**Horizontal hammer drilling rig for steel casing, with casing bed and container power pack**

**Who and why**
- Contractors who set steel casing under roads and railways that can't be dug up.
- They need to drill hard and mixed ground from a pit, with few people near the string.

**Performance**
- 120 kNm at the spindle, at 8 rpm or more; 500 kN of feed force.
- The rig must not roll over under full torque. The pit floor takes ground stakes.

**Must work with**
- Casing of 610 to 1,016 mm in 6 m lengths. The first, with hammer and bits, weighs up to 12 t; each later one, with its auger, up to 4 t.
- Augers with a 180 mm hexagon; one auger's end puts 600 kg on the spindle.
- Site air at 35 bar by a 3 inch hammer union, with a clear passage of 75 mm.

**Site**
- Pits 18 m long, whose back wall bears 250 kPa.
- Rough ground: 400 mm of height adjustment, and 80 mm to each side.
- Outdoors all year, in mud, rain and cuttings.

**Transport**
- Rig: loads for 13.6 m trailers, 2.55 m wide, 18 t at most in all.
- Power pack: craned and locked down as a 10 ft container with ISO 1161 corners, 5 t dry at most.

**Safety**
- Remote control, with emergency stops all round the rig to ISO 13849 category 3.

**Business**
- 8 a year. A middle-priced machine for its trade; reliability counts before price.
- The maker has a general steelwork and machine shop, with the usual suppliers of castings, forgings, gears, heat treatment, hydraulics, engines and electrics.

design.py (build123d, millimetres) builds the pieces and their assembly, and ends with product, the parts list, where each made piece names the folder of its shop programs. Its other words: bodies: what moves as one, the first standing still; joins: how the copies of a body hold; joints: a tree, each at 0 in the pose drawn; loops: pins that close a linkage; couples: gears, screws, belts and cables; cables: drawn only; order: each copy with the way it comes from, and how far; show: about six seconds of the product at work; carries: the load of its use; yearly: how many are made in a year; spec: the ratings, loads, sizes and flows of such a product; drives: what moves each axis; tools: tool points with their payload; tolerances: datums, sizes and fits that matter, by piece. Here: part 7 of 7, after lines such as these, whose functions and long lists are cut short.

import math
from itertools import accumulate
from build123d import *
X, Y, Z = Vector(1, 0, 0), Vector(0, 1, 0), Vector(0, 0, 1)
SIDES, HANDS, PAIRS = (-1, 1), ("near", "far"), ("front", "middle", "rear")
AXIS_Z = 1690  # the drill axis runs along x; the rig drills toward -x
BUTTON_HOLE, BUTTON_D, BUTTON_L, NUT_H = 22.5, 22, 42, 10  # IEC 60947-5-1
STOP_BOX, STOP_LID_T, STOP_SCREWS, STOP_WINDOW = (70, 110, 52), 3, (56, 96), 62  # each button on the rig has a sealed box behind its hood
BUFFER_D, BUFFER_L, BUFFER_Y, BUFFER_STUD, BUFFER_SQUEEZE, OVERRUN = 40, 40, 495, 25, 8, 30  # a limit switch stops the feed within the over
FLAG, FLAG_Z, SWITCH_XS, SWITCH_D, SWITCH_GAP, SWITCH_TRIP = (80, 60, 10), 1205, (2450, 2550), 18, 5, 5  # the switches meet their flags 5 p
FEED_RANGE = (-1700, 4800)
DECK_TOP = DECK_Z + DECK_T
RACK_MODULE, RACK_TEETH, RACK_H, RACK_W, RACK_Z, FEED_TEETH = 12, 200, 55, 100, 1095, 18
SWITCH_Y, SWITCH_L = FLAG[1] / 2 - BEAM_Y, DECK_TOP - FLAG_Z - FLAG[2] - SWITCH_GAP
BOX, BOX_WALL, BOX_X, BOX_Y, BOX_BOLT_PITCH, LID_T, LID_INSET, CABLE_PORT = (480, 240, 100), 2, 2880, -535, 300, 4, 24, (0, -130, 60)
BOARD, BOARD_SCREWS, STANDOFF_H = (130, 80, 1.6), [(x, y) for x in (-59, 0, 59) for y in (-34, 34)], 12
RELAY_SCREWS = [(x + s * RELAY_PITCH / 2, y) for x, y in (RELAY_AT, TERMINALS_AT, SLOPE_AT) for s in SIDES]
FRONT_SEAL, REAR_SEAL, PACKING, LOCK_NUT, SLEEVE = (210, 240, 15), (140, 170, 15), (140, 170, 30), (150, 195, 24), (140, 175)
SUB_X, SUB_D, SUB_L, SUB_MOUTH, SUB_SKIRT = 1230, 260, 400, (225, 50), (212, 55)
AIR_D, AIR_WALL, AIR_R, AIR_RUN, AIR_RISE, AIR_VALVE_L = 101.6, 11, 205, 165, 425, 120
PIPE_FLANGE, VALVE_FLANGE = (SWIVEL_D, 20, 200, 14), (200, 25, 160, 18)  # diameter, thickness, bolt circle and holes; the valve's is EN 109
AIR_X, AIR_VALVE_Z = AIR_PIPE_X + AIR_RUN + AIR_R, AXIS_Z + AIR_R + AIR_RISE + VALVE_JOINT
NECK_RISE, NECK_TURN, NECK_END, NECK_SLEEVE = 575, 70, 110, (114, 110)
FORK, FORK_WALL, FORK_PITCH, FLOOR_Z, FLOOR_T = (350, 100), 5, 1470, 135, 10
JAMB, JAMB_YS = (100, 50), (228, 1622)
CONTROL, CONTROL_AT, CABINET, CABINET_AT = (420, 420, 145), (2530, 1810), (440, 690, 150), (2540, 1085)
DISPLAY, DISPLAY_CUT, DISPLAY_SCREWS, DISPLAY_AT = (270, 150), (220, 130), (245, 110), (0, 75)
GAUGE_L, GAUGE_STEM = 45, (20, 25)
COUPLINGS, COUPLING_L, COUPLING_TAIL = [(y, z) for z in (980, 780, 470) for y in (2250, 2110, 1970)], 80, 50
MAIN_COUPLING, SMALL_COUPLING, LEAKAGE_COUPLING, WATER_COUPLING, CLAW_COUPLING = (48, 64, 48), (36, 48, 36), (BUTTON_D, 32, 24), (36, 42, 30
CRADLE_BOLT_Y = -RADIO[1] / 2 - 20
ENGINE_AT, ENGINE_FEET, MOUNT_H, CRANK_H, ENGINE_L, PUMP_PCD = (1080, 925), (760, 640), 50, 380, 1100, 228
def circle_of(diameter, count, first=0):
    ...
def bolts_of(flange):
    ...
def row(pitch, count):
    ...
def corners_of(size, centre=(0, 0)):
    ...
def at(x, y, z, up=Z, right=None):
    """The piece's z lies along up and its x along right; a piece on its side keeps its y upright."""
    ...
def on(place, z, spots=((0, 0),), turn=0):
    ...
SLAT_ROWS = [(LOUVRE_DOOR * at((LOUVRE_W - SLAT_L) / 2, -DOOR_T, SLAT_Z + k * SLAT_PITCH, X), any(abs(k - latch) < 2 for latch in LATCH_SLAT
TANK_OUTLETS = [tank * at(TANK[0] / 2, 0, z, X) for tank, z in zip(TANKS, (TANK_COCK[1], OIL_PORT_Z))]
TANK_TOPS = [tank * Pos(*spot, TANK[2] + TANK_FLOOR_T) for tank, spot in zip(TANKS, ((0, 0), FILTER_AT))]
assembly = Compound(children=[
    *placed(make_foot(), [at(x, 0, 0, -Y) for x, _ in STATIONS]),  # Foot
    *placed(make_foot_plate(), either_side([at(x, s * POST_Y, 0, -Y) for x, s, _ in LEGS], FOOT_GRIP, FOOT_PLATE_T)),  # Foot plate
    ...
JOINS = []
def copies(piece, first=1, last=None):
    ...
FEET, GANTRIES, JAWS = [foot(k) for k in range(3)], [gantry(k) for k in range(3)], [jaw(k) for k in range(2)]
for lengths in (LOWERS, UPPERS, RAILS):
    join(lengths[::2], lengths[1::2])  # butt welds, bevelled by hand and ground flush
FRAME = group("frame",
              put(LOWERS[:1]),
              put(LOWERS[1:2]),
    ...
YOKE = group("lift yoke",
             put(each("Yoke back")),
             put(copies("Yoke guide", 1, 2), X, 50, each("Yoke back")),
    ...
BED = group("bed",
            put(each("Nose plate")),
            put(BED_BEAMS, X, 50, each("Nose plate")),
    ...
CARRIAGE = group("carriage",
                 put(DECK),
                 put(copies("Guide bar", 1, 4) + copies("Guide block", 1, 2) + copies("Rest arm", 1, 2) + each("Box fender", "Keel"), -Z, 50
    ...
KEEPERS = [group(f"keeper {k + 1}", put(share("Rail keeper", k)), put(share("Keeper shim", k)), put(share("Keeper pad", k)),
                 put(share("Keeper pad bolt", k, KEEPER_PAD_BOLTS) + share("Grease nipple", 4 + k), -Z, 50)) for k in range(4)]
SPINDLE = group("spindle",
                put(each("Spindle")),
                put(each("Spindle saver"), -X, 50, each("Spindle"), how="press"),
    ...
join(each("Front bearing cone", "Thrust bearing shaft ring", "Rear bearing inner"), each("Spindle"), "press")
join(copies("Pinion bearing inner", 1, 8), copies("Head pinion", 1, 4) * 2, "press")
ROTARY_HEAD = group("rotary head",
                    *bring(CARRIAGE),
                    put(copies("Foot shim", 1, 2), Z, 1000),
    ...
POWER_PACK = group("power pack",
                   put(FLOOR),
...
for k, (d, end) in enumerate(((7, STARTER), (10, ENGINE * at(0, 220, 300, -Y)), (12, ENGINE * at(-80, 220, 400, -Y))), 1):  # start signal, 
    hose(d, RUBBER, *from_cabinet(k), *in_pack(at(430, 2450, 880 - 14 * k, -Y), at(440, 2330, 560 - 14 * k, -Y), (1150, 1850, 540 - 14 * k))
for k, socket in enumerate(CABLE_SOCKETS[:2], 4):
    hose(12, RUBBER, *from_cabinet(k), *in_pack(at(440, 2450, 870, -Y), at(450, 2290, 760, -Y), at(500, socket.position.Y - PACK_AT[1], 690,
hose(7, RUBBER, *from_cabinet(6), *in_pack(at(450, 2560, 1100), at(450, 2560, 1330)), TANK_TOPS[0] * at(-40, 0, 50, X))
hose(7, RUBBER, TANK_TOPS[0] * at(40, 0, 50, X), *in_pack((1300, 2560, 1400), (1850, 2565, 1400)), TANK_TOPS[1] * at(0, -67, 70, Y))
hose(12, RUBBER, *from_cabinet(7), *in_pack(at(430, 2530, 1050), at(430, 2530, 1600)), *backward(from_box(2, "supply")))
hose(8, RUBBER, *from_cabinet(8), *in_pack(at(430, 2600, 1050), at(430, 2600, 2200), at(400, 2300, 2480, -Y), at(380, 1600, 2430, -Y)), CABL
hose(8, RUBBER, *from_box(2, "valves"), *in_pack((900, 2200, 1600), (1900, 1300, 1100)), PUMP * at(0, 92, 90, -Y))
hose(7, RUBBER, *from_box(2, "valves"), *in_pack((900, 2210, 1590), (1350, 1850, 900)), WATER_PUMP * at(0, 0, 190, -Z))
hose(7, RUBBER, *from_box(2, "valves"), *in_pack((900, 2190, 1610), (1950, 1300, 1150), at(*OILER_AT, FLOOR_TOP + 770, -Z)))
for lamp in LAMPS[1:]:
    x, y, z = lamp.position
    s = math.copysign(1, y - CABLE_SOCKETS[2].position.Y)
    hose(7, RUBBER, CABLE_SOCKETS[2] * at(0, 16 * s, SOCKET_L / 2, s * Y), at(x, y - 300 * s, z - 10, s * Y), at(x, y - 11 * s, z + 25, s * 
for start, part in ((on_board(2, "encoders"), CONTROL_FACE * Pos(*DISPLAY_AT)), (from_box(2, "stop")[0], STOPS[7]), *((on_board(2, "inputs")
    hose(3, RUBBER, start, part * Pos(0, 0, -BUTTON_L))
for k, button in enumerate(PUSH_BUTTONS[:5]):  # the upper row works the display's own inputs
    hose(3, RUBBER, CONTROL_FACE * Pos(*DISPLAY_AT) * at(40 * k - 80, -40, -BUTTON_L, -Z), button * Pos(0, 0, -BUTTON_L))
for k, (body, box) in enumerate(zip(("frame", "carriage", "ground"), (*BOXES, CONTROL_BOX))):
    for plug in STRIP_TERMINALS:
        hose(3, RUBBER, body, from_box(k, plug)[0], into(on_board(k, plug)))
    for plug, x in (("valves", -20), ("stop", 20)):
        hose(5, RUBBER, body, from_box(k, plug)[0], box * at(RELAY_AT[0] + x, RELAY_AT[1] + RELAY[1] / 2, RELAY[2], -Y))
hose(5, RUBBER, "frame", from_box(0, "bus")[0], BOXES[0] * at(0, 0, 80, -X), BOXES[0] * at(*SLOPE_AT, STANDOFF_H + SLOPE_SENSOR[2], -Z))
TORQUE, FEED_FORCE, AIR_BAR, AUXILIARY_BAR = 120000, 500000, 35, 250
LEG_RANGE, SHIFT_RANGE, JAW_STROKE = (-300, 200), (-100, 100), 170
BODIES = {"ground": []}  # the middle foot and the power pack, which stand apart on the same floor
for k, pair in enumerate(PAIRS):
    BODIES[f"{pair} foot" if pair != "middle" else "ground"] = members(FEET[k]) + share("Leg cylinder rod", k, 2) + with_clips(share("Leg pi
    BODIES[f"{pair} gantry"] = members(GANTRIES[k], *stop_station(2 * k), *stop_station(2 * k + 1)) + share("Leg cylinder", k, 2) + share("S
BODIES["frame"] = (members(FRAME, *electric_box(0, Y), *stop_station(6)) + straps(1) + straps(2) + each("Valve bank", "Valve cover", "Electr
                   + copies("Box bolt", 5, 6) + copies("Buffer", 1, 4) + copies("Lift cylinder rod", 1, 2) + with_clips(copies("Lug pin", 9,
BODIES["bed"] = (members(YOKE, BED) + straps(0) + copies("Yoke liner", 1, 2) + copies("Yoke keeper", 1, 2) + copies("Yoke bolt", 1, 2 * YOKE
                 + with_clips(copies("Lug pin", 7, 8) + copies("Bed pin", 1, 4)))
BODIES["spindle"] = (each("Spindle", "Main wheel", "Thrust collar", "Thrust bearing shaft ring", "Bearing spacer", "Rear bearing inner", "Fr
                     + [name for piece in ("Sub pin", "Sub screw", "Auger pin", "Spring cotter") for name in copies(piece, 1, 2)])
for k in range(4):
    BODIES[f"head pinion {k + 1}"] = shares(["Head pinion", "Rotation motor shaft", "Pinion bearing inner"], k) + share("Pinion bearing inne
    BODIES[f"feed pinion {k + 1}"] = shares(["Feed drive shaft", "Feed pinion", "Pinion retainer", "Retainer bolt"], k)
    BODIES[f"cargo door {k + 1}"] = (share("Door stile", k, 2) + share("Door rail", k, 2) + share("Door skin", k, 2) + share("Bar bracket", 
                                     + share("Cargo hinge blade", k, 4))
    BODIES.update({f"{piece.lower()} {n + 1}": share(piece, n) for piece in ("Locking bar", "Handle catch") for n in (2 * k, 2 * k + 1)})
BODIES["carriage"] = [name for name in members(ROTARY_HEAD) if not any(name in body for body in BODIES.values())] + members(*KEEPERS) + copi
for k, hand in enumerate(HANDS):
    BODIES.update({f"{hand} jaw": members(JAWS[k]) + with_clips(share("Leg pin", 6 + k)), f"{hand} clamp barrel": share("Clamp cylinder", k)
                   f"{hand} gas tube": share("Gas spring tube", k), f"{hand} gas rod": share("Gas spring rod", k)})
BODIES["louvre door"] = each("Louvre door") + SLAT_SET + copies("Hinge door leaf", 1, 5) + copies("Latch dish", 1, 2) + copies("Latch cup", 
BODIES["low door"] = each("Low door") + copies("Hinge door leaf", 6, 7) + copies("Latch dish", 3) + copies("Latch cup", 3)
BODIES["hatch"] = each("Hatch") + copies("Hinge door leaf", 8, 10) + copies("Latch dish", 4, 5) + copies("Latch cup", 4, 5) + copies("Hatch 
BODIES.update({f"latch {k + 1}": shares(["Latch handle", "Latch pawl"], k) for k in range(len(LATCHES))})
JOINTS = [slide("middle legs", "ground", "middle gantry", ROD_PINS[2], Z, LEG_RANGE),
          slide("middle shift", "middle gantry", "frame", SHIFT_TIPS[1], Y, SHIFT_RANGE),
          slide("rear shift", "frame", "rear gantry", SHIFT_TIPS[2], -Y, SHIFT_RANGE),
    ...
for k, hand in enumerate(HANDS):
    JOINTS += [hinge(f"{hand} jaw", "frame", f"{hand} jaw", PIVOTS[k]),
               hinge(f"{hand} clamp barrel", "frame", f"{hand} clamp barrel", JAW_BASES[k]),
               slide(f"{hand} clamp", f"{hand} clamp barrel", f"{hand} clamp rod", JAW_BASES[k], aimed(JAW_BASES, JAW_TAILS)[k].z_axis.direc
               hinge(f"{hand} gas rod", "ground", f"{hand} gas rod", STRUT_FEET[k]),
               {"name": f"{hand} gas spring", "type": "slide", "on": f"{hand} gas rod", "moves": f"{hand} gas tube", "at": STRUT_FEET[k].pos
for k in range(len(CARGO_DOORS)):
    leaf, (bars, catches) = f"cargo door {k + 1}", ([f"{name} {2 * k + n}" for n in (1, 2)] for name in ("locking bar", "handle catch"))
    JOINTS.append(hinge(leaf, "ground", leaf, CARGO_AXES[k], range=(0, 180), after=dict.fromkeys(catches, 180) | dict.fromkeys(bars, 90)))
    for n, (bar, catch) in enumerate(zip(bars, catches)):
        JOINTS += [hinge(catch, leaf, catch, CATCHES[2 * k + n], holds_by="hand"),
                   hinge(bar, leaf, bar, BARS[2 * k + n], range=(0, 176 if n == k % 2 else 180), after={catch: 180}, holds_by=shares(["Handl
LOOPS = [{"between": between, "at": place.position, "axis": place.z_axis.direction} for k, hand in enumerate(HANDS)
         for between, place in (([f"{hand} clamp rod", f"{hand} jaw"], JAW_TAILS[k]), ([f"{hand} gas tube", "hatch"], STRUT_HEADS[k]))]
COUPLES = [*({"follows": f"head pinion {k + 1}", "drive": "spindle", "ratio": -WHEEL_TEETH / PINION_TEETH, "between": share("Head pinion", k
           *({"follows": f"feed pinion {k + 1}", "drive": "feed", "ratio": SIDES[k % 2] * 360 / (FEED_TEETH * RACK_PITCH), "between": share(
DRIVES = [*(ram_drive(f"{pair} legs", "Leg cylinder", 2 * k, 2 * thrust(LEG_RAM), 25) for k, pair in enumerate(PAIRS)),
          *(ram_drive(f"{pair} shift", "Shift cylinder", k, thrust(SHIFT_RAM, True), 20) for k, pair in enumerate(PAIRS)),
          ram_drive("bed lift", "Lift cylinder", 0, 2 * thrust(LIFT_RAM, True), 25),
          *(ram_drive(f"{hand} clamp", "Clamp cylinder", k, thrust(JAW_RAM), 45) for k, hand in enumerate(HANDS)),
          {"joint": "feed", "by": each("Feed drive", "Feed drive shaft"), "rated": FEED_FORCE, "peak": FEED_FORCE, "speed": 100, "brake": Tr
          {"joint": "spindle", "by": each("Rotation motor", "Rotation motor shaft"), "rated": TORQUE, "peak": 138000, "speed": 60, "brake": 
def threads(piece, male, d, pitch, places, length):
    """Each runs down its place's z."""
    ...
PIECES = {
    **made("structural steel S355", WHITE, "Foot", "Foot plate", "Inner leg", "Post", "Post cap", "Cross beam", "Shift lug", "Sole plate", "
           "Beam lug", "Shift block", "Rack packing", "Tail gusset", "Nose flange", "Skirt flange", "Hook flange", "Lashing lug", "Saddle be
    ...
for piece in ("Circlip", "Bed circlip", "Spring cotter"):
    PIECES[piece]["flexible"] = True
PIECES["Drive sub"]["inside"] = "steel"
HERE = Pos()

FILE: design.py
for piece, d, pitch, length in (("Lifting eye", 24, 3, 36), ("Sight glass", 24, 1.5, 24), ("Drain plug", 24, 1.5, 24), ("Breather", 24, 1.5, 24), ("Speed sensor", 12, 1, 78), ("Buffer", 10, 1.5, BUFFER_STUD),
                                ("Work light", 10, 1.5, 12), ("Grease nipple", 10, 1.5, 5.5), ("Shoulder screw", 10, 1.5, 13), ("Engine mount", 10, 1.5, FLOOR_T), ("Limit switch", SWITCH_D, 1, SWITCH_L),
                                *((f"{kind} coupling", MAIN_COUPLING[0], 2, COUPLING_TAIL) for kind in ("Quick", "Return")),
                                *((f"{kind} coupling", SMALL_COUPLING[0], 2, COUPLING_TAIL) for kind in ("Supply", "Small return", "Water", "Claw")),
                                *((piece, BUTTON_D, 1.5, BUTTON_L) for piece in ("Stop button", "Push button", "Cable socket", "Test point", "Leakage coupling"))):
    threads(piece, True, d, pitch, [HERE], length)
for piece, d, pitch in (("Button nut", BUTTON_D, 1.5), ("Coupling nut", MAIN_COUPLING[0], 2), ("Small coupling nut", SMALL_COUPLING[0], 2), ("Latch pawl", 12, 1.75)):
    threads(piece, False, d, pitch, [HERE], NUT_H)
threads("Latch dish", True, 30, 1.5, on(HERE, -28), 22)
threads("Latch cup", False, 30, 1.5, on(HERE, -30), NUT_H)
threads("Gauge", True, GAUGE_STEM[0], 1.5, on(HERE, -GAUGE_L), GAUGE_STEM[1])
threads("Gauge cup", False, GAUGE_STEM[0], 1.5, on(HERE, -GAUGE_L - 5), NUT_H)
threads("Latch handle", True, 12, 1.75, on(HERE, 5 - JAMB[1]), NUT_H + 7)
threads("Display", False, 6, 1, on(HERE, 0, corners_of(DISPLAY_SCREWS), 180), 15)
threads("Stop box", False, 5, 0.8, on(HERE, -STOP_LID_T, corners_of(STOP_SCREWS)), 14)
threads("Lock nut", False, LOCK_NUT[0], 2, on(HERE, LOCK_NUT[2]), LOCK_NUT[2])
threads("Feed drive shaft", False, 20, 2.5, on(HERE, RACK_Z - DECK_TOP + 1, turn=180), 36)
threads("Air valve", False, 16, 2, [spot for z in (VALVE_FLANGE[1], AIR_VALVE_L) for spot in on(HERE, z, bolts_of(VALVE_FLANGE))], VALVE_FLANGE[1])
threads("Engine mount", False, 10, 1.5, on(HERE, MOUNT_H), 16)
threads("Engine", False, 20, 2.5, on(at(ENGINE_L / 2, 0, CRANK_H, X), 0, circle_of(PUMP_PCD, 4, 45)), 40)
threads("Electric box", False, 10, 1.5, [at(x, BOX[1] / 2, BOX[2] / 2, Y) for x in row(BOX_BOLT_PITCH, 2)], 20)
threads("Console cradle", False, 10, 1.5, [at(x, CRADLE_BOLT_Y, 0, -Z) for x in row(BOX_BOLT_PITCH, 2)], 26)
for piece in ("Control box", "Power cabinet"):
    threads(piece, False, 10, 1.5, [at(x, 0, 0, -Z) for x in row(BOX_BOLT_PITCH, 2)], 26)
for piece, (length, width, depth) in (("Electric box", BOX), ("Control box", CONTROL)):
    threads(piece, False, 6, 1, on(HERE, depth, corners_of((length - LID_INSET, width - LID_INSET))), 20)
    threads(piece, False, 3, 0.5, on(HERE, STANDOFF_H, BOARD_SCREWS + RELAY_SCREWS), 9)

product = {
    "name": "Horizontal hammer drilling rig with power pack",
    "yearly": 8,
    "pieces": PIECES,
    "bodies": BODIES,
    "joins": JOINS,
    "joints": JOINTS,
    "loops": LOOPS,
    "couples": COUPLES,
    "drives": DRIVES,
    "tools": [{"on": "Drive sub-1", "at": [SUB_X, 0, AXIS_Z], "payload_kg": 600}],  # the end of one auger; casing, auger and hammer belong to the job and are left out
    "cables": CABLES,
    "tolerances": {"together": [["Gear case", "Case cover"], ["Back plate", "Case cover"]]},  # the dowel holes are reamed, and the bearing seats ground, through both
    "order": ORDER,
    "show": [{"move": {**{f"{pair} legs": 150 for pair in PAIRS}, **{f"{pair} shift": 100 for pair in PAIRS}}, "seconds": 1},  # on to the line of the bore
             {"move": {"feed": FEED_RANGE[1], "near clamp": -JAW_STROKE, "far clamp": -JAW_STROKE}, "seconds": 1.5},  # back for a casing
             {"move": {"bed lift": 250, "middle legs": -100, "rear legs": -100}, "seconds": 0.8},  # the bed to its size
             {"move": {"feed": FEED_RANGE[0], "spindle": 720}, "seconds": 3, "steady": True}],
    "carries": [{"on": copies("Bed rail", 1, 2), "newtons": 120000}],  # a first casing with hammer and bits
    "spec": {"grams": 17900000,  # an estimate: rig 13.4 t, dry power pack 4.5 t
             "volts": 24,
             "loads": [{"joint": "spindle", "newton_metres": TORQUE}, {"joint": "feed", "newtons": FEED_FORCE}, {"in": "Air pipe-1", "bar": AIR_BAR}],
             "flows": [{"of": "air", "bar": AIR_BAR, "in": [AIR_X, 0, AIR_VALVE_Z + AIR_VALVE_L + NECK_RISE], "out": [SUB_X + 5, 0, AXIS_Z], "bore": 75}]},
}
